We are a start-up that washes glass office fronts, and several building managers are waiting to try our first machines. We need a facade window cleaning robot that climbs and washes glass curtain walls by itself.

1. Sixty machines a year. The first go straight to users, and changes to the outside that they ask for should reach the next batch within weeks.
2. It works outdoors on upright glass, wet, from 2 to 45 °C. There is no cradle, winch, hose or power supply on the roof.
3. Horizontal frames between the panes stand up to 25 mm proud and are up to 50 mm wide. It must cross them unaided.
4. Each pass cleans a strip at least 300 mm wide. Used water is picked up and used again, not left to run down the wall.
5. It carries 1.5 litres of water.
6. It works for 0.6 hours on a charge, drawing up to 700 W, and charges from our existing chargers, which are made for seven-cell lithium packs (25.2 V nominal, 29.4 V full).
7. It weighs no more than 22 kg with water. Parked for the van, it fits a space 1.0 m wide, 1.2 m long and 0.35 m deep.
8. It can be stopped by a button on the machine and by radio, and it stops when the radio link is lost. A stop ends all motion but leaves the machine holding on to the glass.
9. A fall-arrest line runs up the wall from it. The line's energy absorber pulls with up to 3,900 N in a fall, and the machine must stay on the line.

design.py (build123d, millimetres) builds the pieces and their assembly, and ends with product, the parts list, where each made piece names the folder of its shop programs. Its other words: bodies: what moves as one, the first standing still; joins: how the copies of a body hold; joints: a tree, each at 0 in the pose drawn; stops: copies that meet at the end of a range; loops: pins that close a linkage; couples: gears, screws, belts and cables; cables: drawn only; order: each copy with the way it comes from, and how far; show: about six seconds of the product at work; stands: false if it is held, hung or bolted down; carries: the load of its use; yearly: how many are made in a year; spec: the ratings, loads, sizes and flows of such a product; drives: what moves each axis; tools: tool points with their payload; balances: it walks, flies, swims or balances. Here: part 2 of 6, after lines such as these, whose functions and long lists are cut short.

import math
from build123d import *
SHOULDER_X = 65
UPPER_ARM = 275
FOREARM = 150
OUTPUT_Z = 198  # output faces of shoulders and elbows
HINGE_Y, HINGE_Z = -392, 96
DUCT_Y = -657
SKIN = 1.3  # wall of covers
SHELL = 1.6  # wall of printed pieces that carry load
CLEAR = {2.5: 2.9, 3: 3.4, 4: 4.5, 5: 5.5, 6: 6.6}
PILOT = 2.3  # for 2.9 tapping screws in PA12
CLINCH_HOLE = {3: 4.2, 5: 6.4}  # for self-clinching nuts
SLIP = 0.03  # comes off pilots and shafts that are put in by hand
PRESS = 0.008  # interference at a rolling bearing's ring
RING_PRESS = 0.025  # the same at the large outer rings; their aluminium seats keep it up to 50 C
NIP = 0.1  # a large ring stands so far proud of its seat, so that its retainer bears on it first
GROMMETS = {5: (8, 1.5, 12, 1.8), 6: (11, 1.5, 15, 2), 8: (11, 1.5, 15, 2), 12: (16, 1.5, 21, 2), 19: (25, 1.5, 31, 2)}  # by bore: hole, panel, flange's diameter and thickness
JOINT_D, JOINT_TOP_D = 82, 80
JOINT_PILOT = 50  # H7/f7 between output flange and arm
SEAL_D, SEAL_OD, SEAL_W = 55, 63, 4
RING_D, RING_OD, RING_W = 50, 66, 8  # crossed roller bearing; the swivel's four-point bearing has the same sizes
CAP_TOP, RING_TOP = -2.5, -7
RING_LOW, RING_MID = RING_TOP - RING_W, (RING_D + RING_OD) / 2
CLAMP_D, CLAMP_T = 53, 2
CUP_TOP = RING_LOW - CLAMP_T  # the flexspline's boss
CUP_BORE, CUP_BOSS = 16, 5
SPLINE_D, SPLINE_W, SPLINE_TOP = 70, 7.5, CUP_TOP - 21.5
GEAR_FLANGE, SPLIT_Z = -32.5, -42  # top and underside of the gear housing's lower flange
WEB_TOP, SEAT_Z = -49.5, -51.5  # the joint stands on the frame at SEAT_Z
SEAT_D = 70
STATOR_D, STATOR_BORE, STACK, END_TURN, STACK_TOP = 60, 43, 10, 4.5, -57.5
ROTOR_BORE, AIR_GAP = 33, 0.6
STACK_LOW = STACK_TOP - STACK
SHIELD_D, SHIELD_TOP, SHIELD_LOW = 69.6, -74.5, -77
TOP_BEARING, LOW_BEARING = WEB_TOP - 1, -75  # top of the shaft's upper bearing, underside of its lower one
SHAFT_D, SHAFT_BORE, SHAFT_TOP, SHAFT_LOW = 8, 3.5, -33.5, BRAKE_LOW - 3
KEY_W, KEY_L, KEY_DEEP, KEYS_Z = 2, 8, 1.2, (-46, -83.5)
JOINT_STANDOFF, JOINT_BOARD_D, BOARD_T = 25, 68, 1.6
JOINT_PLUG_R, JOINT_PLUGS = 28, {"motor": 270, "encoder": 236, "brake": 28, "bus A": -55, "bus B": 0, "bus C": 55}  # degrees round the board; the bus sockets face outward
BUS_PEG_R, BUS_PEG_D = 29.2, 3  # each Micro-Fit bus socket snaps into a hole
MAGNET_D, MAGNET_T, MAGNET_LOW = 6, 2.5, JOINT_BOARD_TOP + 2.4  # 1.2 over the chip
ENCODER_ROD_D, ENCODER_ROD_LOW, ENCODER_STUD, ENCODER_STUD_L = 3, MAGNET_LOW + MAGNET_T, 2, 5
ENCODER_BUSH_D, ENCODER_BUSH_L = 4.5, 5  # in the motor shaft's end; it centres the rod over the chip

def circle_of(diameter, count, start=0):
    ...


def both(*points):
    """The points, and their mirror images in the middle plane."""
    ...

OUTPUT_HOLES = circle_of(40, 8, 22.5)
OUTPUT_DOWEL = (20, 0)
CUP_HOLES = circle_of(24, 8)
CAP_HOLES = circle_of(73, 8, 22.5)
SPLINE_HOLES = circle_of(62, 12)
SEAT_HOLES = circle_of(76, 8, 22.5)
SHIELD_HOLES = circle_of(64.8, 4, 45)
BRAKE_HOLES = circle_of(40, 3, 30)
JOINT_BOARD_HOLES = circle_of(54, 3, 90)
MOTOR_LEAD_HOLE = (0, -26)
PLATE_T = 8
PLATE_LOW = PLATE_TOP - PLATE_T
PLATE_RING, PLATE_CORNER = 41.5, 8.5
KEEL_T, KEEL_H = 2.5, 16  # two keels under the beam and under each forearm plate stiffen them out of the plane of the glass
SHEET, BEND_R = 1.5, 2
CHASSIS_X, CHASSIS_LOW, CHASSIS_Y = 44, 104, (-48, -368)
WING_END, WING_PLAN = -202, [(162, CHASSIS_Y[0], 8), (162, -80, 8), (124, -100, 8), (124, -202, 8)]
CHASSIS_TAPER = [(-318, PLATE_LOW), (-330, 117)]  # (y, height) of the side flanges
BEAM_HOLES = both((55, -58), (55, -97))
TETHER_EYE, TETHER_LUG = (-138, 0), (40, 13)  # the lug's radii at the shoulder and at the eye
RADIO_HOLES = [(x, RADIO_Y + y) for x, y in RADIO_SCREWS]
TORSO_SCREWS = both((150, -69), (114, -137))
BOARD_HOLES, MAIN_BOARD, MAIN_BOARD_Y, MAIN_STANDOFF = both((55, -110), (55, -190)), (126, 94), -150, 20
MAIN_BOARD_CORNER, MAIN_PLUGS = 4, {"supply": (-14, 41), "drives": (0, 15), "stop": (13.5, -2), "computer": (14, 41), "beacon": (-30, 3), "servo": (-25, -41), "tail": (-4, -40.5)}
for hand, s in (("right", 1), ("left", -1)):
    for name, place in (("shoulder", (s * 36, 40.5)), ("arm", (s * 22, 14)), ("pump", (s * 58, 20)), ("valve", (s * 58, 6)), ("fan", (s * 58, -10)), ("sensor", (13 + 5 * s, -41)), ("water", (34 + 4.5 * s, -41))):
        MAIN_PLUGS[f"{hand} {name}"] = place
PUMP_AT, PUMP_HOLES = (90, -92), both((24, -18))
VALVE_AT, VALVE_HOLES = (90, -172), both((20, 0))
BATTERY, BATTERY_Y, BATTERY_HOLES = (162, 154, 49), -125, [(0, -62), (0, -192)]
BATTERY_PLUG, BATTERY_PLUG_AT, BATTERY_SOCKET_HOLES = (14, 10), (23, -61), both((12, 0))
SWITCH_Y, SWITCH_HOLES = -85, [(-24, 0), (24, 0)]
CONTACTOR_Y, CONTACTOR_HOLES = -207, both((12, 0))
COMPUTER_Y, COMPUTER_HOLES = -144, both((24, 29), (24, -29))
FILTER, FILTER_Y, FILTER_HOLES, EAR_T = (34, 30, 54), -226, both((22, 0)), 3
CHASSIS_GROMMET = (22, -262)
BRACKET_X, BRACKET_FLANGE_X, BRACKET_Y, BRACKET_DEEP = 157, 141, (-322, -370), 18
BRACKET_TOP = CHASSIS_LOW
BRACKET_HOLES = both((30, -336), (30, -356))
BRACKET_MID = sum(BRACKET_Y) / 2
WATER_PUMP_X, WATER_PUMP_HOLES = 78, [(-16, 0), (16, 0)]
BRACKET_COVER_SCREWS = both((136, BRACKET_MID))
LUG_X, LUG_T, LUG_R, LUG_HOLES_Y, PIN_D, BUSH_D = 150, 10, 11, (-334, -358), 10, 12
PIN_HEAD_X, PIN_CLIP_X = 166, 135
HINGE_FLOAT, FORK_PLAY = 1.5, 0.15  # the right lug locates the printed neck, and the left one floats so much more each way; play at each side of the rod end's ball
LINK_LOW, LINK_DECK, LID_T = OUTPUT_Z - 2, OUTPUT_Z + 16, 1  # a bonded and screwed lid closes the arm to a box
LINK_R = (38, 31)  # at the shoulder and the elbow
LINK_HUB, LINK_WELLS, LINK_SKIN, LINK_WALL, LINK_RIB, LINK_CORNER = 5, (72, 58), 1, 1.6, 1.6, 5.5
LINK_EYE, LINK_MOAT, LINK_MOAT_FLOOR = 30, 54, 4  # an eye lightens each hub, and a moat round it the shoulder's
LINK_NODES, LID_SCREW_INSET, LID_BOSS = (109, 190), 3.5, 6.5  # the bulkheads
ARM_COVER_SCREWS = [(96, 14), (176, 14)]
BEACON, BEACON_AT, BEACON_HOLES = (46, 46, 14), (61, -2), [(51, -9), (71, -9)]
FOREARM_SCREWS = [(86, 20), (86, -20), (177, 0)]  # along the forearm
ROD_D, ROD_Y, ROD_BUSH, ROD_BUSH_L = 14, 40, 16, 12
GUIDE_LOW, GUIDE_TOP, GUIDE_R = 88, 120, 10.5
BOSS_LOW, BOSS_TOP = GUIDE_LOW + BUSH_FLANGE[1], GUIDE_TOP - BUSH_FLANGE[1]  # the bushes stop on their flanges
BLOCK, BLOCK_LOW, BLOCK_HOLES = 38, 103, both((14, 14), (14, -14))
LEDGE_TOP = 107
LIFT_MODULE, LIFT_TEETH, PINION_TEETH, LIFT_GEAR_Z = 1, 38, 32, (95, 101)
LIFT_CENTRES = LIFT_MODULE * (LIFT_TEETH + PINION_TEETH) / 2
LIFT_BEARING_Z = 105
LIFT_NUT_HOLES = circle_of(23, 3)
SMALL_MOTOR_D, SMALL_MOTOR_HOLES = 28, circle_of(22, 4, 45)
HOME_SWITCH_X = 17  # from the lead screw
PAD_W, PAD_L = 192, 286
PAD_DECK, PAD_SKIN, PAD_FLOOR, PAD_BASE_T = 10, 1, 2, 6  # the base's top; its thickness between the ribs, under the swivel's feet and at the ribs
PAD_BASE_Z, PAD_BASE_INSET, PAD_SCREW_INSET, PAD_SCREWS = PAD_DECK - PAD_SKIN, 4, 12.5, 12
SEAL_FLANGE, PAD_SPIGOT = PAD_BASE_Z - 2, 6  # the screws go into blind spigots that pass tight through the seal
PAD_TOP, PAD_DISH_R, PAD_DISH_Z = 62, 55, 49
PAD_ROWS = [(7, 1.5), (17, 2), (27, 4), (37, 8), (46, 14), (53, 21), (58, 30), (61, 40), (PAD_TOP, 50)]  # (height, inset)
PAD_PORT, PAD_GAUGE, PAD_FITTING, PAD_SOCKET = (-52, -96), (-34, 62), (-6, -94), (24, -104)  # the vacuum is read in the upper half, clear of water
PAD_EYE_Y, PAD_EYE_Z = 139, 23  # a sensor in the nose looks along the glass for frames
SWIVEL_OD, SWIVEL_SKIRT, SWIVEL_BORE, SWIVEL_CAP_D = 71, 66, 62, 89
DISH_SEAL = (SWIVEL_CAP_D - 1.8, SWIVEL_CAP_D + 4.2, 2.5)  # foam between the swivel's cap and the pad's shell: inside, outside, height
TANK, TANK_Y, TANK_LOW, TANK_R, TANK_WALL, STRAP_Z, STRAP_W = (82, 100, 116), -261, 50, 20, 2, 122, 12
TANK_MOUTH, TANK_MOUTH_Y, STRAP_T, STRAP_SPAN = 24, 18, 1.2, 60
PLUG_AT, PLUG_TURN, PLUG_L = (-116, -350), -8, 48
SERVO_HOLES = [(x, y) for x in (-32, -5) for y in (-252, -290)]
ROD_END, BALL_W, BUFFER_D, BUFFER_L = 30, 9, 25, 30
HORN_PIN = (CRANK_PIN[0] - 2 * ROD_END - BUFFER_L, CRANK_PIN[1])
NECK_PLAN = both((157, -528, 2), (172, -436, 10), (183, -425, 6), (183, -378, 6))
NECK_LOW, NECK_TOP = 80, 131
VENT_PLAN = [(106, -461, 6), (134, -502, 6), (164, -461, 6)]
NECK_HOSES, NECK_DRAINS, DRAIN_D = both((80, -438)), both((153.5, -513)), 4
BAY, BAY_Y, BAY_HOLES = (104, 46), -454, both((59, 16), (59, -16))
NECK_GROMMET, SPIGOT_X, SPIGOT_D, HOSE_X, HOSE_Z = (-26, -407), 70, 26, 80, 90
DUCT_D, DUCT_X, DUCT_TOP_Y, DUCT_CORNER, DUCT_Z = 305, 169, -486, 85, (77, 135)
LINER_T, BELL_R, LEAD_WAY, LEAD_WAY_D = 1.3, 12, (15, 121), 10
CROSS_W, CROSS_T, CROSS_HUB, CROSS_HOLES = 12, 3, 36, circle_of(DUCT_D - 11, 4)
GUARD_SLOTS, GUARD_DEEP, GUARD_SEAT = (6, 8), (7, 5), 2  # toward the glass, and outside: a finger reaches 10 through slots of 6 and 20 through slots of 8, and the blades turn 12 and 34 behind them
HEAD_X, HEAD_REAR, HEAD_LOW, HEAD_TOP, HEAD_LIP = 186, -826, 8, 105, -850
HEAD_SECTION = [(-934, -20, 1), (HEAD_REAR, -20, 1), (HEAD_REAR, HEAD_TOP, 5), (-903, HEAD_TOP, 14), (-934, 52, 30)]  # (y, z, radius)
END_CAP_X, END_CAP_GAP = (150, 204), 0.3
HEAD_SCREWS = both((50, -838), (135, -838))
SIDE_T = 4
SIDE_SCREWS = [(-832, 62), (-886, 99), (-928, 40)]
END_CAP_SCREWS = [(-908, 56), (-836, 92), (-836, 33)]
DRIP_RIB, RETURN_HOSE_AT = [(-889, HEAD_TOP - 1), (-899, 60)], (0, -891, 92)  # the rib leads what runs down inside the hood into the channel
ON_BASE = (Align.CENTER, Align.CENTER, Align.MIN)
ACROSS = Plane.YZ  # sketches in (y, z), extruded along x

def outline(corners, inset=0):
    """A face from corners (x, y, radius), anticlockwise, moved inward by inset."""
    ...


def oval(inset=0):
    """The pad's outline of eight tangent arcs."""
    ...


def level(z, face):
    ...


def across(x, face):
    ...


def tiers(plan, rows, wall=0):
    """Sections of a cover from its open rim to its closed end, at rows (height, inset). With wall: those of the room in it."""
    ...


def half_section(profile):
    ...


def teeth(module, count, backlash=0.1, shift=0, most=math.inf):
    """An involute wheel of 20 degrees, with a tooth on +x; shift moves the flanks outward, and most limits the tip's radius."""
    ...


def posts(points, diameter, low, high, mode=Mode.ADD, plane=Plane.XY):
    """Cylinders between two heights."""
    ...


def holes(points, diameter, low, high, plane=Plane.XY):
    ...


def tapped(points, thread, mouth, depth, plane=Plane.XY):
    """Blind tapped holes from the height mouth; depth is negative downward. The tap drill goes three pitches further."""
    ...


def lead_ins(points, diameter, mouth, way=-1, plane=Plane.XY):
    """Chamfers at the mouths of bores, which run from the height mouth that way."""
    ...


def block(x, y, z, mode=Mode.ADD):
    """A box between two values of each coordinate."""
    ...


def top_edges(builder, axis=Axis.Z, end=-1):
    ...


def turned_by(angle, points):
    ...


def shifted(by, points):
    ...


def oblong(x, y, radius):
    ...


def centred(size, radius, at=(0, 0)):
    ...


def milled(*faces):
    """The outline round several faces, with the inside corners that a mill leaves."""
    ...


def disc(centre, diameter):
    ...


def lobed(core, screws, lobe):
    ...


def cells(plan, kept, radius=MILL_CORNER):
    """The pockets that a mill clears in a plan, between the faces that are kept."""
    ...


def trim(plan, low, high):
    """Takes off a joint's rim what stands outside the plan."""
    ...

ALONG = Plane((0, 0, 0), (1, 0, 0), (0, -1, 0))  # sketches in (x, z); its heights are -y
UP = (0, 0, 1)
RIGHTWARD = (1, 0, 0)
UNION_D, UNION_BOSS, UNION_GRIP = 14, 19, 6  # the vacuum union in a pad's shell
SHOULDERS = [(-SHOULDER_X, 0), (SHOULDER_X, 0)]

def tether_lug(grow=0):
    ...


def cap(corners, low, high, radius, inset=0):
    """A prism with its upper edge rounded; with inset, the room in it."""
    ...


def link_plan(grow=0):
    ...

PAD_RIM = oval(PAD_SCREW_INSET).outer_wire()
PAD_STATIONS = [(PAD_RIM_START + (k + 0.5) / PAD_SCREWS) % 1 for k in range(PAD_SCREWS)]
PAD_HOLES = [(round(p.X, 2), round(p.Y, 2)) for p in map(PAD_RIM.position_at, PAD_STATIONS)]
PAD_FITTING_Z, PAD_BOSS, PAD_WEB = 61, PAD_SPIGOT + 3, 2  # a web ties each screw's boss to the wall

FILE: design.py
def make_pad_shell():
    seat, ways, eye = PAD_DECK, [PAD_FITTING, PAD_SOCKET], [(0, PAD_EYE_Z)]
    web = outline(oblong((-PAD_WEB / 2, PAD_WEB / 2), (-PAD_SCREW_INSET, 0), 0))
    webs = [web.moved(Plane(hole, PAD_RIM.tangent_at(station)).location) for hole, station in zip(PAD_HOLES, PAD_STATIONS)]
    with BuildPart() as room:
        loft(tiers(oval, PAD_ROWS, SKIN))
        holes([(0, 0)], 2 * (PAD_DISH_R + SKIN), PAD_DISH_Z - SKIN, PAD_TOP)
        holes(PAD_HOLES, PAD_BOSS, seat, seat + PAD_BOSS)
        extrude([level(seat, web) for web in webs], PAD_TOP - seat, UP, mode=Mode.SUBTRACT)
        holes(ways, UNION_BOSS, PAD_FITTING_Z - UNION_GRIP, PAD_TOP + 1)
    with BuildPart() as shell:
        loft(tiers(oval, PAD_ROWS))
        posts(ways, UNION_BOSS - 1, PAD_FITTING_Z - 5, PAD_FITTING_Z)
        add(room.part, mode=Mode.SUBTRACT)
        holes([(0, 0)], 2 * PAD_DISH_R, PAD_DISH_Z, PAD_TOP + 1)  # the yoke turns in this dish
        posts([(0, 0)], DISH_SEAL[1] + 2 * SKIN, PAD_DISH_Z - SKIN - DISH_SEAL[2], PAD_DISH_Z)
        holes([(0, 0)], DISH_SEAL[1], PAD_DISH_Z - 6, PAD_DISH_Z - SKIN)
        holes([(0, 0)], SWIVEL_CAP_D + 2, PAD_DISH_Z - 3, PAD_TOP)
        posts(PAD_HOLES, PAD_SPIGOT, SEAL_FLANGE, seat)
        holes(PAD_HOLES, PILOT, SEAL_FLANGE, SEAL_FLANGE + 10)
        holes(ways, UNION_BOSS - 0.4, PAD_FITTING_Z, PAD_TOP + 1)
        holes(ways, UNION_D + 0.3, PAD_FITTING_Z - 7, PAD_TOP)
        posts(eye, UNION_BOSS + 4, 5 - PAD_EYE_Y, -PAD_EYE_Y, plane=ALONG)
        holes(eye, UNION_BOSS + 0.5, 10 - PAD_EYE_Y, 2 - PAD_EYE_Y, ALONG)
        holes(eye, UNION_BOSS - 0.4, -PAD_EYE_Y, -PAD_L / 2, ALONG)
        holes(eye, UNION_D + 0.3, 2 - PAD_EYE_Y, -PAD_EYE_Y, ALONG)
    return shell.part


# ================================================================ tail skin
DUCT_PLAN = [(-DUCT_X, -900, 8), (DUCT_X, -900, 8), (DUCT_X, DUCT_TOP_Y, DUCT_CORNER), (-DUCT_X, DUCT_TOP_Y, DUCT_CORNER)]
SPIGOTS = both((SPIGOT_X, 105))


def make_tail_neck():
    side = [(-540, NECK_LOW, 0), (-378, NECK_LOW, 10), (-378, HINGE_Z + 4, 10), (-390, NECK_TOP, 8), (-540, NECK_TOP, 0)]
    vents = [[(s * x, y, r) for x, y, r in VENT_PLAN[::s]] for s in (1, -1)]
    hinge = [(HINGE_Y, HINGE_Z)]
    with BuildPart() as room:
        add(cap(NECK_PLAN, NECK_LOW, NECK_TOP, 5, SHELL))
        extrude(across(-200, outline(side, SHELL)), 400, RIGHTWARD, mode=Mode.INTERSECT)
        extrude(level(0, outline(DUCT_PLAN, -SHELL - 0.1)), 200, UP, mode=Mode.SUBTRACT)
        block((-200, 200), (-423, -425), (0, 200), Mode.SUBTRACT)  # closes the torque box between the pins
        holes(shifted((0, BAY_Y), BAY_HOLES), 8, 0, NECK_LOW + 11)
        for s, floats in ((1, 0), (-1, HINGE_FLOAT)):
            block((s * (BALL_W / 2 + 2.1), s * (BALL_W / 2 + 4.4)), (-370, -424), (0, 200), Mode.SUBTRACT)  # a web under each cheek of the horn
            block((s * (LUG_X - 8 - floats), s * (LUG_X + 9 + floats)), (-370, -410), (0, 200), Mode.SUBTRACT)
            holes(hinge, 21, s * (PIN_CLIP_X + 1), s * 200, ACROSS)
    with BuildPart() as neck:
        add(cap(NECK_PLAN, NECK_LOW, NECK_TOP, 5))
        extrude(across(-200, outline(side)), 400, RIGHTWARD, mode=Mode.INTERSECT)
        extrude(level(0, outline(DUCT_PLAN, -0.1)), 200, UP, mode=Mode.SUBTRACT)
        add(room.part, mode=Mode.SUBTRACT)
        horn = outline([(-440, NECK_TOP - 1, 0), (-391, NECK_TOP - 1, 0), (HORN_PIN[0] + 11, HORN_PIN[1] + 18, 9)])
        for s, floats in ((1, 0), (-1, HINGE_FLOAT)):
            extrude(across(s * (BALL_W / 2 + FORK_PLAY), horn), 6.5 - FORK_PLAY, (s, 0, 0))
            block((s * (LUG_X - 5.4 - floats), s * (LUG_X + 6.3 + floats)), (-370, -407), (0, HINGE_Z + 18), Mode.SUBTRACT)  # slot for the lug
            holes(hinge, PIN_D, s * PIN_CLIP_X, s * 200, ACROSS)  # reamed in line
            holes(hinge, 15, s * PIN_HEAD_X, s * 200, ACROSS)
            block((s * (PIN_CLIP_X - 7), s * (PIN_CLIP_X + 1)), (HINGE_Y - 9, HINGE_Y + 9), (0, HINGE_Z), Mode.SUBTRACT)  # the clip goes in here
        holes([HORN_PIN], 6.2, -12, 12, ACROSS)
        holes([(-405, 105)], 10, -12, 12, ACROSS)  # lets the powder out from between the webs
        holes(NECK_HOSES, 20, NECK_LOW, NECK_LOW + 3)
        holes(NECK_DRAINS, DRAIN_D, NECK_LOW, NECK_LOW + 3)
        holes([LEAD_WAY], LEAD_WAY_D, -DUCT_TOP_Y - 4, -DUCT_TOP_Y, ALONG)
        for vent in vents:
            extrude(level(NECK_TOP - 3, outline(vent, 2.8)), 4, UP, mode=Mode.SUBTRACT)
        posts(SPIGOTS, SPIGOT_D - 0.9, -DUCT_TOP_Y - 1, -DUCT_TOP_Y + 12, plane=ALONG)
        holes(SPIGOTS, SPIGOT_D - 4, -DUCT_TOP_Y - 4, -DUCT_TOP_Y + 12, ALONG)
        holes([(-26, 108), (26, 108)], 20, 420, 428, ALONG)
        extrude(level(NECK_LOW, outline(centred(BAY, 5, (0, BAY_Y)))), 3, UP, mode=Mode.SUBTRACT)
        holes(shifted((0, BAY_Y), BAY_HOLES), PILOT, NECK_LOW, NECK_LOW + 9)
        holes([NECK_GROMMET], GROMMETS[12][0], NECK_TOP - 6, NECK_TOP)
    return neck.part


def make_right_neck_vent():
    with BuildPart() as vent:
        add(cap(VENT_PLAN, NECK_TOP, NECK_TOP + 4, 2.5))
        extrude(level(NECK_TOP - 3, outline(VENT_PLAN, 2.9)), 3, UP)
        extrude(level(NECK_TOP - 3, outline(VENT_PLAN, 4.5)), 5, UP, mode=Mode.SUBTRACT)
        for k in range(3):  # cooling air for the speed controller
            block((134.5 - 15 + 4.5 * k, 134.5 + 15 - 4.5 * k), (-468 - 6 * k, -470 - 6 * k), (NECK_TOP, NECK_TOP + 4), Mode.SUBTRACT)
    return vent.part


def make_left_neck_vent():
    with BuildPart() as vent:
        add(mirror(make_right_neck_vent(), Plane.YZ, mode=Mode.PRIVATE))
    return vent.part


def make_duct_body():
    low, high = DUCT_Z
    side = [(HEAD_REAR, low, 0), (-470, low, 0), (-470, high + 5, 0), (-808, high + 5, 0), (HEAD_LIP, HEAD_TOP + 8, 4), (HEAD_LIP, HEAD_TOP, 0), (HEAD_REAR, HEAD_TOP, 0)]
    with BuildPart() as room:
        add(cap(DUCT_PLAN, low, high, 6, SHELL))
        extrude(across(-200, outline(side, SHELL)), 400, RIGHTWARD, mode=Mode.INTERSECT)
        holes(HEAD_SCREWS, 11, HEAD_TOP, high)
    with BuildPart() as body:
        add(cap(DUCT_PLAN, low, high, 6))
        extrude(across(-200, outline(side)), 400, RIGHTWARD, mode=Mode.INTERSECT)
        add(room.part, mode=Mode.SUBTRACT)
        holes([(0, DUCT_Y)], DUCT_D + 2 * LINER_T + 0.2, low, high)
        holes([(0, DUCT_Y)], DUCT_D + 2 * BELL_R - 4, low, low + SHELL + 1)
        holes(SPIGOTS, SPIGOT_D, -DUCT_TOP_Y, -DUCT_TOP_Y + 4, ALONG)
        holes([LEAD_WAY], LEAD_WAY_D, -DUCT_TOP_Y, -DUCT_TOP_Y + 4, ALONG)
        holes(both((HOSE_X, HOSE_Z)), 20, -HEAD_REAR - 4, -HEAD_REAR, ALONG)
        holes(HEAD_SCREWS, 5, HEAD_TOP, HEAD_TOP + 9)  # heat-set inserts
    return body.part


LEAD_SEAT = Rot(0, 0, -math.degrees(math.asin(2 * LEAD_WAY[0] / DUCT_D))) * Pos(0, DUCT_D / 2, LEAD_WAY[1]) * Rot(90, 0, 0)


def grille(hub, rim, slot, outside):
    """A disc with rings of slots between the radii hub and rim, none wider than slot; the long outer ones have twice the spokes."""
    rows = math.ceil((rim - hub + SHELL) / (slot + SHELL))
    pitch, slots = (rim - hub + SHELL) / rows, []
    for near, far in [(hub + k * pitch, hub + (k + 1) * pitch - SHELL) for k in range(rows)]:
        spokes = 12 if far < 80 else 24
        half = 180 / spokes
        inner, outer = (half - math.degrees(math.asin(SHELL / 2 / radius)) for radius in (near, far))
        for k in range(spokes):
            corners = [(far, -outer), (far, 0), (far, outer), (near, inner), (near, 0), (near, -inner)]
            a, b, c, d, e, f = [turned_by((2 * k + 1) * half + turn, [(radius, 0)])[0] for radius, turn in corners]
            slots.append(Wire([Edge.make_three_point_arc(a, b, c), Edge.make_line(c, d), Edge.make_three_point_arc(d, e, f), Edge.make_line(f, a)]))
    return Face(Wire.make_circle(outside), slots)


def make_duct_guard():
    """It lies on the motor's cross and shares its screws; the motor's own screws stand in its middle."""
    high = GUARD_DEEP[1]
    with BuildPart() as guard:
        extrude(grille(CROSS_HUB / 2 - 1 + SHELL, DUCT_D / 2 - 1.5, GUARD_SLOTS[1], DUCT_D / 2 + 2.5), high, UP)
        holes([(0, 0)], CROSS_HUB - 2, 0, high)
        posts(CROSS_HOLES, 10, 0, high)
        holes(CROSS_HOLES, 6.6, GUARD_SEAT, high)
        holes(CROSS_HOLES, CLEAR[3], 0, high)
    return guard.part


def make_duct_liner():
    low, high = DUCT_Z
    r, foot = DUCT_D / 2, low - LINER_T
    mouth, guard_low = r + BELL_R, foot - GUARD_DEEP[0]
    seat = high - CROSS_T
    with BuildPart() as liner:
        with BuildSketch(Plane.XZ):
            add(outline([(mouth + 2.5, guard_low, 0), (mouth + 2.5, low, 0), (r + LINER_T, low, BELL_R - LINER_T), (r + LINER_T, high, 0), (r, high, 0), (r, foot, BELL_R), (mouth + 0.5, foot, 0), (mouth + 0.5, guard_low, 0)]))
        revolve(axis=Axis.Z)
        for turn in range(0, 360, 90):  # lugs under the ends of the cross
            extrude(level(seat - 12, outline(turned_by(turn, oblong((r - 10.5, r + 1), (-CROSS_W / 2, CROSS_W / 2), 2)))), 12, UP)
        extrude(level(high - 6, outline(oblong((CROSS_W / 2 + 0.5, 2 * LEAD_WAY[0] - 2), (r - 5.5, r + 0.5), 1))) & level(high - 6, disc((0, 0), DUCT_D + 1)), 6, UP)  # a rib over the leads' hole
        holes(CROSS_HOLES, 4, seat - 8, seat)  # heat-set inserts
        holes([(0, 0)], GROMMETS[8][0], -4, 4, Plane(LEAD_SEAT))  # the motor's leads
        extrude(level(guard_low, grille(10, mouth - 0.5, GUARD_SLOTS[0], mouth + 1.5)), GUARD_DEEP[0] - 1, UP)  # keeps hands out on the side toward the glass
    return liner.part


def make_head_hood():
    with BuildPart() as hood:
        extrude(across(-HEAD_X, outline(HEAD_SECTION)), 2 * HEAD_X, RIGHTWARD)
        extrude(across(-HEAD_X, outline(HEAD_SECTION, SHELL)), 2 * HEAD_X, RIGHTWARD, mode=Mode.SUBTRACT)
        block((-HEAD_X, HEAD_X), (-800, -950), (-30, HEAD_LOW), Mode.SUBTRACT)
        for s in (1, -1):
            posts(SIDE_SCREWS, 10, s * (HEAD_X - 14), s * HEAD_X, plane=ACROSS)
            holes(SIDE_SCREWS, PILOT, s * (HEAD_X - 11), s * HEAD_X, ACROSS)
        extrude(across(-HEAD_X, outline([(*point, 0) for point in DRIP_RIB + shifted((SKIN, 0), DRIP_RIB[::-1])])), 2 * HEAD_X, RIGHTWARD)
        posts([RETURN_HOSE_AT[::2]], TUBE_OD + 4, -RETURN_HOSE_AT[1] - 5, -RETURN_HOSE_AT[1] + 2, plane=ALONG)
        holes([RETURN_HOSE_AT[::2]], TUBE_OD + 1, -RETURN_HOSE_AT[1] - 5, -RETURN_HOSE_AT[1] + 3, ALONG)
        posts(HEAD_SCREWS, 14, HEAD_TOP - 4, HEAD_TOP - 1)
        holes(HEAD_SCREWS, CLEAR[4], HEAD_TOP - 4, HEAD_TOP)
        holes(both((HOSE_X, HOSE_Z)), 20, -HEAD_REAR, -HEAD_REAR + 3, ALONG)
    return hood.part


def make_right_end_cap():
    inner, outer = END_CAP_X
    seat = HEAD_X + SIDE_T
    with BuildPart() as room:
        extrude(across(inner, outline(HEAD_SECTION, -END_CAP_GAP)), outer - SKIN - inner, RIGHTWARD)
        fillet(top_edges(room, Axis.X), 1)
    with BuildPart() as end:
        extrude(across(inner, outline(HEAD_SECTION, -END_CAP_GAP - SKIN)), outer - inner, RIGHTWARD)
        fillet(top_edges(end, Axis.X), 1 + SKIN)
        add(room.part, mode=Mode.SUBTRACT)
        block((inner, outer), (-800, -950), (-30, HEAD_LOW), Mode.SUBTRACT)
        block((inner, DUCT_X + 0.5), (-800, HEAD_LIP - 0.5), (0, 120), Mode.SUBTRACT)  # for the duct body
        posts(END_CAP_SCREWS, 9.6, seat, outer - 1, plane=ACROSS)
        holes(END_CAP_SCREWS, 6.6, seat + 2, outer, ACROSS)
        holes(END_CAP_SCREWS, CLEAR[3], seat, outer, ACROSS)
    return end.part


def make_left_end_cap():
    with BuildPart() as end:
        add(mirror(make_right_end_cap(), Plane.YZ, mode=Mode.PRIVATE))
    return end.part


# ================================================================ rotary joint: profiles are (diameter, z, chamfer)
FLANGE_LOW, SPIGOT_LOW = RING_LOW + NIP, CUP_TOP - 3  # the flexspline's screws draw the clamp disc's middle up to the flange, and its rim springs on the ring
OUTPUT_FLANGE = [(0, -11), (16, -11), (16, -2), (32, -2), (32, 0), (JOINT_PILOT - SLIP, 0, 0.4), (JOINT_PILOT - SLIP, CAP_TOP), (SEAL_D, CAP_TOP, 0.5), (SEAL_D, RING_TOP), (RING_D + PRESS, RING_TOP),
                 (RING_D + PRESS, FLANGE_LOW, 0.4), (CUP_BORE - SLIP, FLANGE_LOW), (CUP_BORE - SLIP, SPIGOT_LOW, 0.5), (0, SPIGOT_LOW)]
OUTPUT_THREAD, CUP_THREAD, DOWEL_D, DOWEL_HOLE, DOWEL_DEEP = 8.5, 8.5, 3, 2.98, 4
FLANGE_WELLS, FLANGE_WELL_D, FLANGE_WELL_TOP = circle_of(39, 8), 7.5, -6  # they lighten the flange between the arm's screws


def make_output_flange():
    with BuildPart() as flange:
        revolve(half_section(OUTPUT_FLANGE), Axis.Z)
        tapped(OUTPUT_HOLES, 4, 0, -OUTPUT_THREAD)
        tapped(CUP_HOLES, 5, FLANGE_LOW, CUP_THREAD)
        holes(FLANGE_WELLS, FLANGE_WELL_D, FLANGE_LOW, FLANGE_WELL_TOP)
        holes([OUTPUT_DOWEL], DOWEL_HOLE, -DOWEL_DEEP, 0)
        holes([OUTPUT_DOWEL], DOWEL_D - 0.2, -DOWEL_DEEP - 0.6, 0)
        tapped([(0, 0)], ENCODER_STUD, SPIGOT_LOW, ENCODER_STUD_L + 1)
    return flange.part


CAP_LOW, CAP_SEAT = RING_TOP - 1, CAP_TOP - 2.7
RIM_WELLS = [well for turn in range(9, 45, 9) for well in turned_by(turn, CAP_HOLES)]  # between the screws, they lighten the cap and the rim under it
RIM_WELL_D, RIM_WELL_LOW, RIM_WELL_TOP = 4, RING_LOW - 1, CAP_TOP - 1.2
BEARING_CAP = [(SEAL_OD, CAP_TOP, 0.4), (JOINT_TOP_D, CAP_TOP, 0.4), (JOINT_TOP_D, CAP_LOW + NIP), (RING_OD + 0.1, CAP_LOW + NIP), (RING_OD + 0.1, RING_TOP), (SEAL_OD, RING_TOP)]


def make_bearing_cap():
    with BuildPart() as ring:
        revolve(half_section(BEARING_CAP), Axis.Z)
        holes(CAP_HOLES, CLEAR[2.5], CAP_LOW, CAP_TOP)
        holes(CAP_HOLES, 5, CAP_SEAT, CAP_TOP)
        holes(RIM_WELLS, RIM_WELL_D, CAP_LOW, RIM_WELL_TOP)
    return ring.part


def make_clamp_disc():
    with BuildPart() as clamp:
        Cylinder(CLAMP_D / 2, CLAMP_T, align=ON_BASE)
        holes([(0, 0)], CUP_BORE + 0.2, 0, CLAMP_T)
        holes(CUP_HOLES, CLEAR[5], 0, CLAMP_T)
    return clamp.part


SEAT_LOBES, SHIELD_LOBES = (73, SEAT_HOLES, 9), (63.4, SHIELD_HOLES, 8)  # the flanges are milled away between their screws
GEAR_NECK, GEAR_WAIST, GEAR_BORE, CAP_THREAD = RING_LOW - 2.5, 57, 54, 6.5
GEAR_HOUSING = [(RING_OD - RING_PRESS, CAP_LOW, 0.4), (JOINT_TOP_D, CAP_LOW), (JOINT_TOP_D, GEAR_NECK), (GEAR_WAIST, GEAR_NECK), (GEAR_WAIST, GEAR_FLANGE), (JOINT_D, GEAR_FLANGE),
                (JOINT_D, SPLIT_Z, 0.4), (SPLINE_D, SPLIT_Z, 0.4), (SPLINE_D, SPLINE_TOP), (GEAR_BORE, SPLINE_TOP, 0.4), (GEAR_BORE, RING_LOW - 0.5), (60, RING_LOW - 0.5), (60, RING_LOW), (RING_OD - RING_PRESS, RING_LOW)]


def make_gear_housing():
    with BuildPart() as housing:
        revolve(half_section(GEAR_HOUSING), Axis.Z)
        trim(lobed(*SEAT_LOBES), SPLIT_Z, GEAR_FLANGE)
        tapped(CAP_HOLES, 2.5, CAP_LOW, -CAP_THREAD)
        holes(RIM_WELLS, RIM_WELL_D, RIM_WELL_LOW, CAP_LOW)
        holes(SPLINE_HOLES, 3, SPLINE_TOP, GEAR_FLANGE)  # M3
        holes(SEAT_HOLES, 3, SPLIT_Z, GEAR_FLANGE)  # M3
    return housing.part


SHAFT_BEARING = (10, 19, 5)  # 6800
BOSS_D, WINDING_ROOM, SHIELD_THREAD = 24, 58, 6.5
MOTOR_WAIST, SEAT_PILOT_LOW, WEB_LOW = 63, SEAT_Z - 3, WEB_TOP - 1.5
# The upper bearing locates the shaft: its outer ring lies between a shoulder and a circlip, which take the wave generator's 100 N of thrust either way.
FIXED_SEAT, RETAINER_TOP, RETAINER_T, RETAINER_GROOVE = SHAFT_BEARING[1] - PRESS, TOP_BEARING - SHAFT_BEARING[2], 1, (20, 1.1)  # groove to DIN 472 19 x 1
MOTOR_HOUSING = [(SPLINE_D, SPLIT_Z, 0.4), (JOINT_D, SPLIT_Z, 0.4), (JOINT_D, SEAT_Z), (SEAT_D - SLIP, SEAT_Z), (SEAT_D - SLIP, SEAT_PILOT_LOW), (MOTOR_WAIST, SEAT_PILOT_LOW), (MOTOR_WAIST, SHIELD_TOP + 9),
                 (SHIELD_D, SHIELD_TOP + 9), (SHIELD_D, SHIELD_TOP, 0.4), (STATOR_D, SHIELD_TOP, 0.4), (STATOR_D, STACK_TOP),
                 (FIXED_SEAT, STACK_TOP, 0.3), (FIXED_SEAT, TOP_BEARING), (17, TOP_BEARING), (17, WEB_TOP), (SPLINE_D, WEB_TOP)]


def make_motor_housing():
    with BuildPart() as housing:
        revolve(half_section(MOTOR_HOUSING), Axis.Z)
        with BuildSketch(Plane.XY.offset(WEB_LOW)):  # room for the winding, round the bearing's boss
            Circle(WINDING_ROOM / 2)
            Circle(BOSS_D / 2, mode=Mode.SUBTRACT)
        extrude(amount=STACK_TOP - WEB_LOW, mode=Mode.SUBTRACT)
        holes([(0, 0)], RETAINER_GROOVE[0], RETAINER_TOP - RETAINER_GROOVE[1], RETAINER_TOP)
        trim(lobed(*SEAT_LOBES), SEAT_Z, SPLIT_Z)
        trim(lobed(*SHIELD_LOBES), SHIELD_TOP, SHIELD_TOP + 9)
        holes(SEAT_HOLES, CLEAR[3], SEAT_Z, SPLIT_Z)
        tapped(SHIELD_HOLES, 2.5, SHIELD_TOP, SHIELD_THREAD)
    return housing.part


SPRING_ROOM, SHIELD_FACE = 0.7, SHIELD_TOP + 2
SLIDING_SEAT = SHAFT_BEARING[1] + 0.015  # the wave spring must move this ring
END_SHIELD = [(SLIDING_SEAT, LOW_BEARING + SHAFT_BEARING[2], 0.4), (BOSS_D, LOW_BEARING + SHAFT_BEARING[2], 0.4), (BOSS_D, SHIELD_FACE), (STATOR_D - SLIP, SHIELD_FACE, 0.4), (STATOR_D - SLIP, SHIELD_TOP),
              (SHIELD_D, SHIELD_TOP), (SHIELD_D, SHIELD_LOW, 0.4), (14, SHIELD_LOW), (14, LOW_BEARING - SPRING_ROOM), (SLIDING_SEAT, LOW_BEARING - SPRING_ROOM)]
LEAD_HOLE_D = 5
SHIELD_WINDOWS, SHIELD_WINDOW_D = circle_of(41, 6), 14  # they leave six spokes, each with a screw


def make_end_shield():
    with BuildPart() as shield:
        revolve(half_section(END_SHIELD), Axis.Z)
        holes(SHIELD_HOLES, CLEAR[2.5], SHIELD_LOW, SHIELD_FACE)
        holes(BRAKE_HOLES + JOINT_BOARD_HOLES, 2.5, SHIELD_LOW, SHIELD_FACE)  # M2.5
        holes([MOTOR_LEAD_HOLE], LEAD_HOLE_D, SHIELD_LOW, SHIELD_FACE)
        holes(SHIELD_WINDOWS, SHIELD_WINDOW_D, SHIELD_LOW, SHIELD_FACE)
    return shield.part


SHOULDER_D, JOURNAL = 12.5, SHAFT_BEARING[0] + PRESS  # the shoulders bear on the inner rings only
ROTOR_HUB_TOP = STACK_TOP - 1
MOTOR_SHAFT = [(SHAFT_BORE, SHAFT_TOP), (SHAFT_D, SHAFT_TOP, 0.6), (SHAFT_D, SPLINE_TOP - 1), (SHAFT_D - 0.02, SPLINE_TOP - 1), (SHAFT_D - 0.02, TOP_BEARING), (JOURNAL, TOP_BEARING, 0.3),
               (JOURNAL, RETAINER_TOP), (SHOULDER_D, RETAINER_TOP), (SHOULDER_D, ROTOR_HUB_TOP), (ROTOR_BORE - 0.05, ROTOR_HUB_TOP, 0.4), (ROTOR_BORE - 0.05, STACK_LOW),
               (ROTOR_BORE + 2, STACK_LOW), (ROTOR_BORE + 2, STACK_LOW - 1), (SHOULDER_D, STACK_LOW - 1), (SHOULDER_D, LOW_BEARING + SHAFT_BEARING[2]), (JOURNAL, LOW_BEARING + SHAFT_BEARING[2]),
               (JOURNAL, LOW_BEARING, 0.3), (SHAFT_D - 0.02, LOW_BEARING), (SHAFT_D - 0.02, SHAFT_LOW, 0.4), (ENCODER_BUSH_D, SHAFT_LOW),
               (ENCODER_BUSH_D, SHAFT_LOW + ENCODER_BUSH_L), (SHAFT_BORE, SHAFT_LOW + ENCODER_BUSH_L)]
HUB_HOLES, HUB_HOLE_D = circle_of(23, 6, 30), 6  # they lighten the rotor's hub
SHAFT_THREAD = (0.75, SHAFT_TOP, SPLINE_TOP - 1)  # M8 x 0.75: pitch, from, to

def make_motor_shaft():
    with BuildPart() as shaft:
        revolve(half_section(MOTOR_SHAFT), Axis.Z)
        holes(HUB_HOLES, HUB_HOLE_D, STACK_LOW - 1, ROTOR_HUB_TOP)
        with BuildSketch(ACROSS.offset(SHAFT_D / 2 - KEY_DEEP)):  # keyways to DIN 6885
            with Locations([(0, z) for z in KEYS_Z]):
                SlotOverall(KEY_L, KEY_W, rotation=90)
        extrude(amount=KEY_DEEP, mode=Mode.SUBTRACT)
    return shaft.part


ENCODER_ROD_TOP, STUD_RELIEF = SPIGOT_LOW + ENCODER_STUD_L, (1.5, SPIGOT_LOW + 1.5)
ENCODER_ROD = [(0, ENCODER_ROD_LOW), (ENCODER_ROD_D, ENCODER_ROD_LOW, 0.3), (ENCODER_ROD_D, SPIGOT_LOW), (STUD_RELIEF[0], SPIGOT_LOW), STUD_RELIEF, (ENCODER_STUD, STUD_RELIEF[1]),
               (ENCODER_STUD, ENCODER_ROD_TOP, 0.3), (0, ENCODER_ROD_TOP)]


def make_encoder_rod():
    """Its shoulder seats on the output flange and sets the magnet's height; thread locker holds the stud."""
    with BuildPart() as rod:
        revolve(half_section(ENCODER_ROD), Axis.Z)
    return rod.part


HOLDER_D, HOLDER_FLATS, HOLDER_TOP, HOLDER_LOW = 10, 8, SHAFT_LOW - 0.6, ENCODER_ROD_LOW - 2
MAGNET_HOLDER = [(ENCODER_ROD_D + 0.05, HOLDER_TOP), (HOLDER_D, HOLDER_TOP, 0.3), (HOLDER_D, HOLDER_LOW, 0.2), (MAGNET_D + 0.05, HOLDER_LOW), (MAGNET_D + 0.05, ENCODER_ROD_LOW), (ENCODER_ROD_D + 0.05, ENCODER_ROD_LOW)]


def make_magnet_holder():
    """The rod is screwed into the output flange, and out again, by the two flats of this head."""
    with BuildPart() as holder:
        revolve(half_section(MAGNET_HOLDER), Axis.Z)
        for s in (1, -1):
            block((s * HOLDER_FLATS / 2, s * HOLDER_D), (-HOLDER_D, HOLDER_D), (HOLDER_LOW, ENCODER_ROD_LOW), Mode.SUBTRACT)
    return holder.part


def make_joint_board():
    with BuildPart() as board:
        Cylinder(JOINT_BOARD_D / 2, BOARD_T, align=ON_BASE)
        holes(JOINT_BOARD_HOLES, 2.7, 0, BOARD_T)
        holes([circle_of(2 * BUS_PEG_R, 1, angle)[0] for name, angle in JOINT_PLUGS.items() if "bus" in name], BUS_PEG_D, 0, BOARD_T)
    return board.part


# ================================================================ frames
BEAM_END = SHOULDER_X + PLATE_RING
BEAM_HALF = [(42, -47, 10), (49.5, -103, 5), (60.5, -103, 5), (67, -43, 8), (BEAM_END, -43, 32), (BEAM_END, PLATE_RING, PLATE_RING)]
BEAM_PLAN, BEAM_FIELD, BEAM_SPINE = both(*BEAM_HALF), both((SHOULDER_X - PLATE_RING, -35, 0), (SHOULDER_X - PLATE_RING, 0, 0), (SHOULDER_X, 0, 0), (SHOULDER_X, 33, 0)), 7  # the field between the seats is open, but for a spine under the radio
BEAM_KEEL_X, BEAM_KEEL_Y = SHOULDER_X - 3, (-46, 38.4)
BEAM_KEELS = [oblong((-BEAM_KEEL_X, BEAM_KEEL_X), (y, y + KEEL_T), 1) for y in BEAM_KEEL_Y]
SHOULDER_SEAT_HOLES = [hole for centre in SHOULDERS for hole in shifted(centre, SEAT_HOLES)]


def beam_plan():
    plan = (outline(BEAM_PLAN) + tether_lug()).face()
    return plan.fillet_2d(7, [corner for corner in plan.vertices() if -BEAM_END < corner.X < -SHOULDER_X - 20])  # the lug's roots


def beam_windows():
    return cells(outline(BEAM_FIELD), [outline(centred((BEAM_SPINE, 2 * PLATE_RING), 0)), *(disc(centre, 2 * PLATE_RING) for centre in SHOULDERS)], PLATE_CORNER)


def make_shoulder_beam():
    with BuildPart() as beam:
        extrude(beam_plan(), PLATE_T, UP)
        extrude([outline(keel) for keel in BEAM_KEELS], -KEEL_H, UP)
        extrude(beam_windows(), PLATE_T, UP, mode=Mode.SUBTRACT)
        holes(SHOULDERS, SEAT_D, 0, PLATE_T)
        holes(SHOULDER_SEAT_HOLES + RADIO_HOLES, CLEAR[3], 0, PLATE_T)
        holes(BEAM_HOLES, CLEAR[5], 0, PLATE_T)
        holes([TETHER_EYE], BUSH_D, 0, PLATE_T)
    return beam.part


FOREARM_EDGE = [(20, PLATE_RING), (FOREARM - BLOCK / 2, 23)]  # the taper from the elbow to the guide block
FOREARM_TIP = [(FOREARM + 22, FOREARM_EDGE[1][1], 4), (FOREARM + 32, 4, 4)]
FOREARM_PLATE_PLAN = [(x, s * y, r) for s in (-1, 1) for x, y, r in [(-PLATE_RING, PLATE_RING, 40), *((*corner, 40) for corner in FOREARM_EDGE), *FOREARM_TIP][::-s]]
KEEL_LINE = shifted((0, -0.5), [(-4, PLATE_RING, 1), *((*corner, 40) for corner in FOREARM_EDGE), (FOREARM + BLOCK / 2, FOREARM_EDGE[1][1], 1)])
FOREARM_KEELS = [[(x, s * y, r) for x, y, r in shifted((0, -KEEL_T), KEEL_LINE) + KEEL_LINE[::-1]][::s] for s in (1, -1)]
FOREARM_FIELD = [(20, -34, 0), (70, -26, 10), (80, -14, 6), (96, -13, 0)]  # it is open from the elbow's seat to the lift motor
FOREARM_FIELD += [(x, -y, r) for x, y, r in FOREARM_FIELD[::-1]]
LIFT_MOTOR_X, LIFT_MOTOR_WAY, SPACER_NOSE = FOREARM - LIFT_CENTRES, SMALL_MOTOR_D + 2, 22


def forearm_window():
    return cells(outline(FOREARM_FIELD), disc((0, 0), 2 * PLATE_RING), PLATE_CORNER)[0]


def make_forearm_plate():
    with BuildPart() as plate:
        extrude(outline(FOREARM_PLATE_PLAN), PLATE_T, UP)
        extrude([outline(keel) for keel in FOREARM_KEELS], -KEEL_H, UP)
        extrude(forearm_window(), PLATE_T, UP, mode=Mode.SUBTRACT)
        holes([(0, 0)], SEAT_D, 0, PLATE_T)
        holes([(FOREARM, 0)], SPACER_NOSE, 0, PLATE_T)
        holes([(LIFT_MOTOR_X, 0)], LIFT_MOTOR_WAY, 0, PLATE_T)
        holes(SEAT_HOLES + FOREARM_SCREWS, CLEAR[3], 0, PLATE_T)
        holes(shifted((FOREARM, 0), BLOCK_HOLES), CLEAR[5], 0, PLATE_T)
        holes([(FOREARM + HOME_SWITCH_X, 0)], 3, 0, PLATE_T)  # M3
    return plate.part


def folded(line, y0, y1):
    """Sheet along y whose section follows line (x, z): the face of the sheet that has the metal on its left."""
    points = [Vector(p) for p in line]
    runs = [(b - a).normalized() for a, b in zip(points, points[1:])]
    near, far = [], []
    for point, a, b in zip(points, runs[:1] + runs, runs + runs[-1:]):
        turn = a.cross(b).Z
        other = point + Vector(-a.Y - b.Y, a.X + b.X) * (SHEET / (1 + a.dot(b)))
        near.append((point.X, point.Y, abs(turn) and BEND_R + SHEET * (turn > 0)))
        far.append((other.X, other.Y, abs(turn) and BEND_R + SHEET * (turn < 0)))
    return Solid.extrude(outline(near + far[::-1]).moved(ALONG.offset(-y0).location), (0, y1 - y0, 0))


WING_LOW, CHASSIS_TOP = PLATE_LOW - SHEET, CHASSIS_LOW + SHEET
WING_ROOT = CHASSIS_X + BEND_R
WING = [(WING_ROOT, CHASSIS_Y[0], 0), *WING_PLAN, (WING_ROOT, WING_END, 0)]
WING_WINDOWS = [oblong((s * x0, s * x1), y, 5) for s in (1, -1) for x0, x1, y in ((62, 106, (-120, -150)), (102, 140, (-56, -76)), (66, 112, (-83, -103)), (68, 114, (-183, -195)))]
WEB_WINDOWS = [oblong((-17, 17), (-102, -182), 6), centred([side + 2 for side in BATTERY_PLUG], 3, BATTERY_PLUG_AT), oblong((-20, 20), (-328, -362), 6)]
VACUUM_NUTS, FILTER_NUTS = both(*shifted(PUMP_AT, PUMP_HOLES), *shifted(VALVE_AT, VALVE_HOLES)), shifted((0, FILTER_Y), FILTER_HOLES)
WEB_UNITS = [("Main switch", (0, SWITCH_Y), SWITCH_HOLES), ("Computer", (0, COMPUTER_Y), COMPUTER_HOLES), ("Battery socket", BATTERY_PLUG_AT, BATTERY_SOCKET_HOLES),
             ("Stop contactor", (0, CONTACTOR_Y), CONTACTOR_HOLES)]
WING_HOLES = [(CLINCH_HOLE[5], BEAM_HOLES), (CLINCH_HOLE[3], VACUUM_NUTS), (12, both(VALVE_AT)), (CLEAR[3], TORSO_SCREWS + BOARD_HOLES)]
WEB_HOLES = [(CLINCH_HOLE[5], BATTERY_HOLES), (CLINCH_HOLE[3], FILTER_NUTS), (CLEAR[5], BRACKET_HOLES), (CLEAR[4], SERVO_HOLES), (GROMMETS[19][0], [CHASSIS_GROMMET]),
             (CLEAR[3], [hole for _, at, points in WEB_UNITS for hole in shifted(at, points)])]
FLANGE_TOP = WING_LOW - BEND_R  # where the wing's bend begins
FLANGE = [(CHASSIS_Y[1], CHASSIS_TOP + BEND_R, 0), (CHASSIS_Y[0], CHASSIS_TOP + BEND_R, 0), (CHASSIS_Y[0], FLANGE_TOP, 0), (WING_END, FLANGE_TOP, 0), (WING_END, FLANGE_TOP - 2, 0), (WING_END - 3, FLANGE_TOP - 2, 0),
          (WING_END - 3, PLATE_LOW, 0), (*CHASSIS_TAPER[0], 0), (*CHASSIS_TAPER[1], 0), (CHASSIS_Y[1], CHASSIS_TAPER[1][1], 4)]
FLANGE_WINDOWS = [centred((8, STRAP_W + 2), 1, (TANK_Y + s * (STRAP_SPAN / 2 + 4), STRAP_Z)) for s in (1, -1)] + [centred((36, 14), 6, (y, 121)) for y in (-76, -124, -172, TANK_Y)]


def make_chassis():
    with BuildPart() as chassis:
        add(folded([(-CHASSIS_X, CHASSIS_TOP + BEND_R + 1), (-CHASSIS_X, CHASSIS_LOW), (CHASSIS_X, CHASSIS_LOW), (CHASSIS_X, CHASSIS_TOP + BEND_R + 1)], *CHASSIS_Y))
        bend = folded([(CHASSIS_X, FLANGE_TOP - 1), (CHASSIS_X, WING_LOW), (WING_ROOT + 1, WING_LOW)], CHASSIS_Y[0], WING_END)
        with BuildPart(mode=Mode.PRIVATE) as side:
            extrude(across(CHASSIS_X - SHEET, Face(outline(FLANGE).outer_wire(), [outline(w).outer_wire() for w in FLANGE_WINDOWS])), SHEET, RIGHTWARD)
            add(bend)
            extrude(level(WING_LOW, outline(WING[::-1])), SHEET, UP)
        add([side.part, side.part.mirror(Plane.YZ)])
        extrude([level(WING_LOW, outline(window)) for window in WING_WINDOWS] + [level(CHASSIS_LOW, outline(window)) for window in WEB_WINDOWS], SHEET, UP, mode=Mode.SUBTRACT)
        for diameter, points in WING_HOLES:
            holes(points, diameter, WING_LOW, PLATE_LOW)
        for diameter, points in WEB_HOLES:
            holes(points, diameter, CHASSIS_LOW, CHASSIS_TOP)
    return chassis.part


LUG_HOLES = both(*((LUG_X, y) for y in LUG_HOLES_Y))
BRACKET_LOW = BRACKET_TOP - SHEET
BRACKET_WEB_HOLES = [(CLINCH_HOLE[5], BRACKET_HOLES), (CLEAR[5], LUG_HOLES), (CLEAR[3], BRACKET_COVER_SCREWS + both(*shifted((WATER_PUMP_X, BRACKET_MID), WATER_PUMP_HOLES))), (26, [(0, BRACKET_MID)]), (GROMMETS[12][0], [PLUG_AT])]


def make_cross_bracket():
    front, back = BRACKET_Y
    with BuildPart() as bracket:
        channel = folded([(-back, BRACKET_TOP - BRACKET_DEEP), (-back, BRACKET_TOP), (-front, BRACKET_TOP), (-front, BRACKET_TOP - BRACKET_DEEP)], -BRACKET_FLANGE_X, BRACKET_FLANGE_X)
        add(channel.rotate(Axis.Z, -90))
        extrude(level(BRACKET_LOW, outline(oblong((-BRACKET_X, BRACKET_X), (front - SHEET - BEND_R, back + SHEET + BEND_R), 3))), SHEET, UP)
        for diameter, points in BRACKET_WEB_HOLES:
            holes(points, diameter, BRACKET_LOW, BRACKET_TOP)
    return bracket.part


def make_main_board():
    with BuildPart() as board:
        extrude(outline(centred(MAIN_BOARD, MAIN_BOARD_CORNER)), BOARD_T, UP)
        holes(shifted((0, -MAIN_BOARD_Y), BOARD_HOLES), 3.2, 0, BOARD_T)
        holes(shifted(MAIN_PLUGS["drives"], [(5.33, -4.77)]), 1.8, 0, BOARD_T)  # for the Mega-Fit header's peg
    return board.part


# ================================================================ upper arm
def link_edge(x):
    return LINK_R[0] + (LINK_R[1] - LINK_R[0]) * x / UPPER_ARM


LINK_ENDS = [(0, 0), (UPPER_ARM, 0)]
LINK_SCREWS = [hole for end in LINK_ENDS for hole in shifted(end, OUTPUT_HOLES)]
LINK_DOWELS = shifted(OUTPUT_DOWEL, LINK_ENDS)
LINK_CLIPS = [(x, round(link_edge(x) - LID_SCREW_INSET, 1)) for x in LINK_NODES]
LID_HOLES, LID_THREAD = [(x, s * y) for x, y in [(24, 33), *LINK_CLIPS, (255, 26)] for s in (1, -1)], 6
DRIVER_HOLES, DRIVER_HOLE_D = [(x, s * y) for x, y in ARM_COVER_SCREWS for s in (1, -1)], 7  # the cover's screws go in through the floor


def link_pockets():
    """The cells between hubs and bulkheads."""
    hubs = [disc(end, 2 * radius) for end, radius in zip(LINK_ENDS, LINK_R)]
    bulkheads = [outline(centred((LINK_RIB, 2 * LINK_R[0]), 0, (x, 0))) for x in LINK_NODES]
    bosses = [outline(oblong((x - LID_BOSS / 2, x + LID_BOSS / 2), (y - math.copysign(LID_BOSS / 2, y), 2 * y), LID_BOSS / 2)) for x, y in LID_HOLES]
    return cells(link_plan(-LINK_WALL), hubs + bulkheads + bosses, LINK_CORNER)


def make_upper_arm():
    with BuildPart() as arm:
        extrude(level(LINK_LOW, link_plan()), LINK_DECK - LINK_LOW, UP)
        extrude([level(LINK_LOW + LINK_SKIN, pocket) for pocket in link_pockets()], LINK_DECK - LINK_LOW, UP, mode=Mode.SUBTRACT)
        holes(LINK_ENDS, JOINT_PILOT, LINK_LOW, OUTPUT_Z)
        for end, diameter in zip(LINK_ENDS, LINK_WELLS):
            holes([end], diameter, OUTPUT_Z + LINK_HUB, LINK_DECK)
        extrude(level(LINK_LOW + LINK_MOAT_FLOOR, disc((0, 0), LINK_WELLS[0]) - disc((0, 0), LINK_MOAT)), LINK_DECK - LINK_LOW, UP, mode=Mode.SUBTRACT)
        holes(LINK_ENDS, LINK_EYE, OUTPUT_Z, LINK_DECK)
        holes(LINK_SCREWS, CLEAR[4], OUTPUT_Z, LINK_DECK)
        holes(LINK_DOWELS, DOWEL_D + 0.05, OUTPUT_Z, LINK_DECK)
        holes(DRIVER_HOLES, DRIVER_HOLE_D, LINK_LOW, LINK_DECK)
        tapped(LID_HOLES, 3, LINK_DECK, -LID_THREAD)
    return arm.part


def make_arm_lid():
    """As it lies on the left arm; it is turned over for the right."""
    with BuildPart() as lid:
        extrude(link_plan(), LID_T, UP)
        for end, diameter in zip(LINK_ENDS, LINK_WELLS):
            holes([end], diameter, 0, LID_T)
        holes(LID_HOLES + BEACON_HOLES + [(x, -y) for x, y in ARM_COVER_SCREWS], CLEAR[3], 0, LID_T)
    return lid.part


# ================================================================ pad lift, about the lead screw
LIFT_BEARING = (17, 26, 5)  # 6803, two of them
LIFT_BEARING_TOP = LIFT_BEARING_Z + 2 * LIFT_BEARING[2]
LIFT_JOURNAL, LIFT_SEAT = LIFT_BEARING[0] + PRESS, LIFT_BEARING[1] - PRESS
LIFT_ENTRY = LIFT_BEARING[1] + 0.05  # the bearings slide down to their seat
ROD_CENTRES, LIFT_MOTOR_AT = [(0, ROD_Y), (0, -ROD_Y)], (-LIFT_CENTRES, 0)
BLOCK_THREAD, LEDGE_R, MOTOR_PILOT, SLEEVE_ROOM = 11, 15, 16, 23.5
COLUMN_D, COLUMN_LOBE, LOBE_WELL_D, LOBE_WELL_TOP = 31, 10, 6.5, BLOCK_LOW + 19  # the lobes are hollow under their threads
GUIDE_ARMS = centred((2 * GUIDE_R, 2 * (ROD_Y + GUIDE_R)), GUIDE_R)
GUIDE_WELLS, GUIDE_WELL_D, GUIDE_WELL_LOW = [(0, 23), (0, -23)], 14, BLOCK_LOW + 2  # they hollow the arms
LEDGE = oblong((-LIFT_CENTRES - LEDGE_R, LEDGE_R), (-LEDGE_R, LEDGE_R), LEDGE_R)


def guide_plan(*more):
    """The column round the bearings with a lobe for each screw, and what grows out of it."""
    return milled(disc((0, 0), COLUMN_D), *(disc(hole, COLUMN_LOBE) for hole in BLOCK_HOLES), *map(outline, more))


def make_guide_block():
    with BuildPart() as guide:
        extrude(level(BLOCK_LOW, guide_plan()), PLATE_LOW - BLOCK_LOW, UP)
        extrude(level(BLOCK_LOW, guide_plan(GUIDE_ARMS)), BOSS_TOP - BLOCK_LOW, UP)
        extrude(level(BLOCK_LOW, guide_plan(GUIDE_ARMS, LEDGE)), LEDGE_TOP - BLOCK_LOW, UP)
        holes(GUIDE_WELLS, GUIDE_WELL_D, GUIDE_WELL_LOW, BOSS_TOP)
        holes(BLOCK_HOLES, LOBE_WELL_D, BLOCK_LOW, LOBE_WELL_TOP)
        posts(ROD_CENTRES, 2 * GUIDE_R, BOSS_LOW, BLOCK_LOW)
        holes(ROD_CENTRES, ROD_BUSH, BOSS_LOW, BOSS_TOP)
        lead_ins(ROD_CENTRES, ROD_BUSH, BOSS_TOP)
        lead_ins(ROD_CENTRES, ROD_BUSH, BOSS_LOW, 1)
        holes([(0, 0)], LIFT_SEAT, LIFT_BEARING_Z, PLATE_LOW)
        holes([(0, 0)], LIFT_ENTRY, LIFT_BEARING_TOP, PLATE_LOW)
        lead_ins([(0, 0)], LIFT_ENTRY, PLATE_LOW)
        holes([(0, 0)], SLEEVE_ROOM, BLOCK_LOW, PLATE_LOW)
        holes([LIFT_MOTOR_AT], MOTOR_PILOT, BLOCK_LOW, LEDGE_TOP)
        holes(shifted(LIFT_MOTOR_AT, SMALL_MOTOR_HOLES), CLEAR[3], BLOCK_LOW, LEDGE_TOP)
        tapped(BLOCK_HOLES, 5, PLATE_LOW, -BLOCK_THREAD)
    return guide.part


NUT_D, NUT_TOP, NUT_FLANGE = 14, LIFT_GEAR_Z[0] + 13, (30, 4)
CIRCLIP_GROOVE = {ROD_D: 13.4, LIFT_BEARING[0]: 16.2}  # DIN 471, 1.1 wide
LIFT_GEAR = [(NUT_D + 0.05, LIFT_GEAR_Z[0], 0.3), (LIFT_MODULE * (LIFT_TEETH + 2), LIFT_GEAR_Z[0]), (LIFT_MODULE * (LIFT_TEETH + 2), LIFT_GEAR_Z[1]), (19.5, LIFT_GEAR_Z[1]), (19.5, LIFT_BEARING_Z),
             (LIFT_JOURNAL, LIFT_BEARING_Z), (LIFT_JOURNAL, LIFT_BEARING_TOP), (CIRCLIP_GROOVE[17], LIFT_BEARING_TOP), (CIRCLIP_GROOVE[17], LIFT_BEARING_TOP + 1.1), (LIFT_JOURNAL, LIFT_BEARING_TOP + 1.1),
             (LIFT_JOURNAL, LIFT_BEARING_TOP + 3, 0.4), (11, LIFT_BEARING_TOP + 3), (11, NUT_TOP + 0.5), (NUT_D + 0.05, NUT_TOP + 0.5)]
GEAR_BACKLASH = 0.1


def spur_gear(blank, count, span=LIFT_GEAR_Z):
    with BuildPart() as gear:
        revolve(half_section(blank), Axis.Z)
        gaps = Face(Wire.make_circle(LIFT_MODULE * count), [teeth(LIFT_MODULE, count, GEAR_BACKLASH).outer_wire()])
        extrude(level(span[0], gaps), span[1] - span[0], UP, mode=Mode.SUBTRACT)
    return gear.part


def make_lift_gear():
    with BuildPart() as gear:
        add(spur_gear(LIFT_GEAR, LIFT_TEETH))
        holes(LIFT_NUT_HOLES, 3, *LIFT_GEAR_Z)  # M3
    return gear.part


SMALL_SHAFT, PINION_HUB, PINION_LOW = 6, 18, LIFT_GEAR_Z[0] - 6
CROSS_PIN_D, CROSS_PIN_L, CROSS_PIN_Z = 2, 16, PINION_LOW + 3
LIFT_PINION = [(SMALL_SHAFT, PINION_LOW), (PINION_HUB, PINION_LOW, 0.4), (PINION_HUB, LIFT_GEAR_Z[0]), (LIFT_MODULE * (PINION_TEETH + 2), LIFT_GEAR_Z[0]),
               (LIFT_MODULE * (PINION_TEETH + 2), LIFT_GEAR_Z[1]), (SMALL_SHAFT, LIFT_GEAR_Z[1], 0.3)]


def make_lift_pinion():
    with BuildPart() as pinion:
        add(spur_gear(LIFT_PINION, PINION_TEETH))
        holes([(0, CROSS_PIN_Z)], CROSS_PIN_D, -PINION_HUB, PINION_HUB, ACROSS)
    return pinion.part


BEARING_SPACER = [(24.2, LIFT_BEARING_TOP), (LIFT_ENTRY - 0.05, LIFT_BEARING_TOP, 0.3), (LIFT_ENTRY - 0.05, PLATE_LOW), (SPACER_NOSE - SLIP, PLATE_LOW), (SPACER_NOSE - SLIP, PLATE_LOW + 4, 0.5),
                  (19.5, PLATE_LOW + 4), (19.5, PLATE_LOW - 3), (24.2, PLATE_LOW - 6)]


def make_bearing_spacer():
    with BuildPart() as spacer:
        revolve(half_section(BEARING_SPACER), Axis.Z)
    return spacer.part
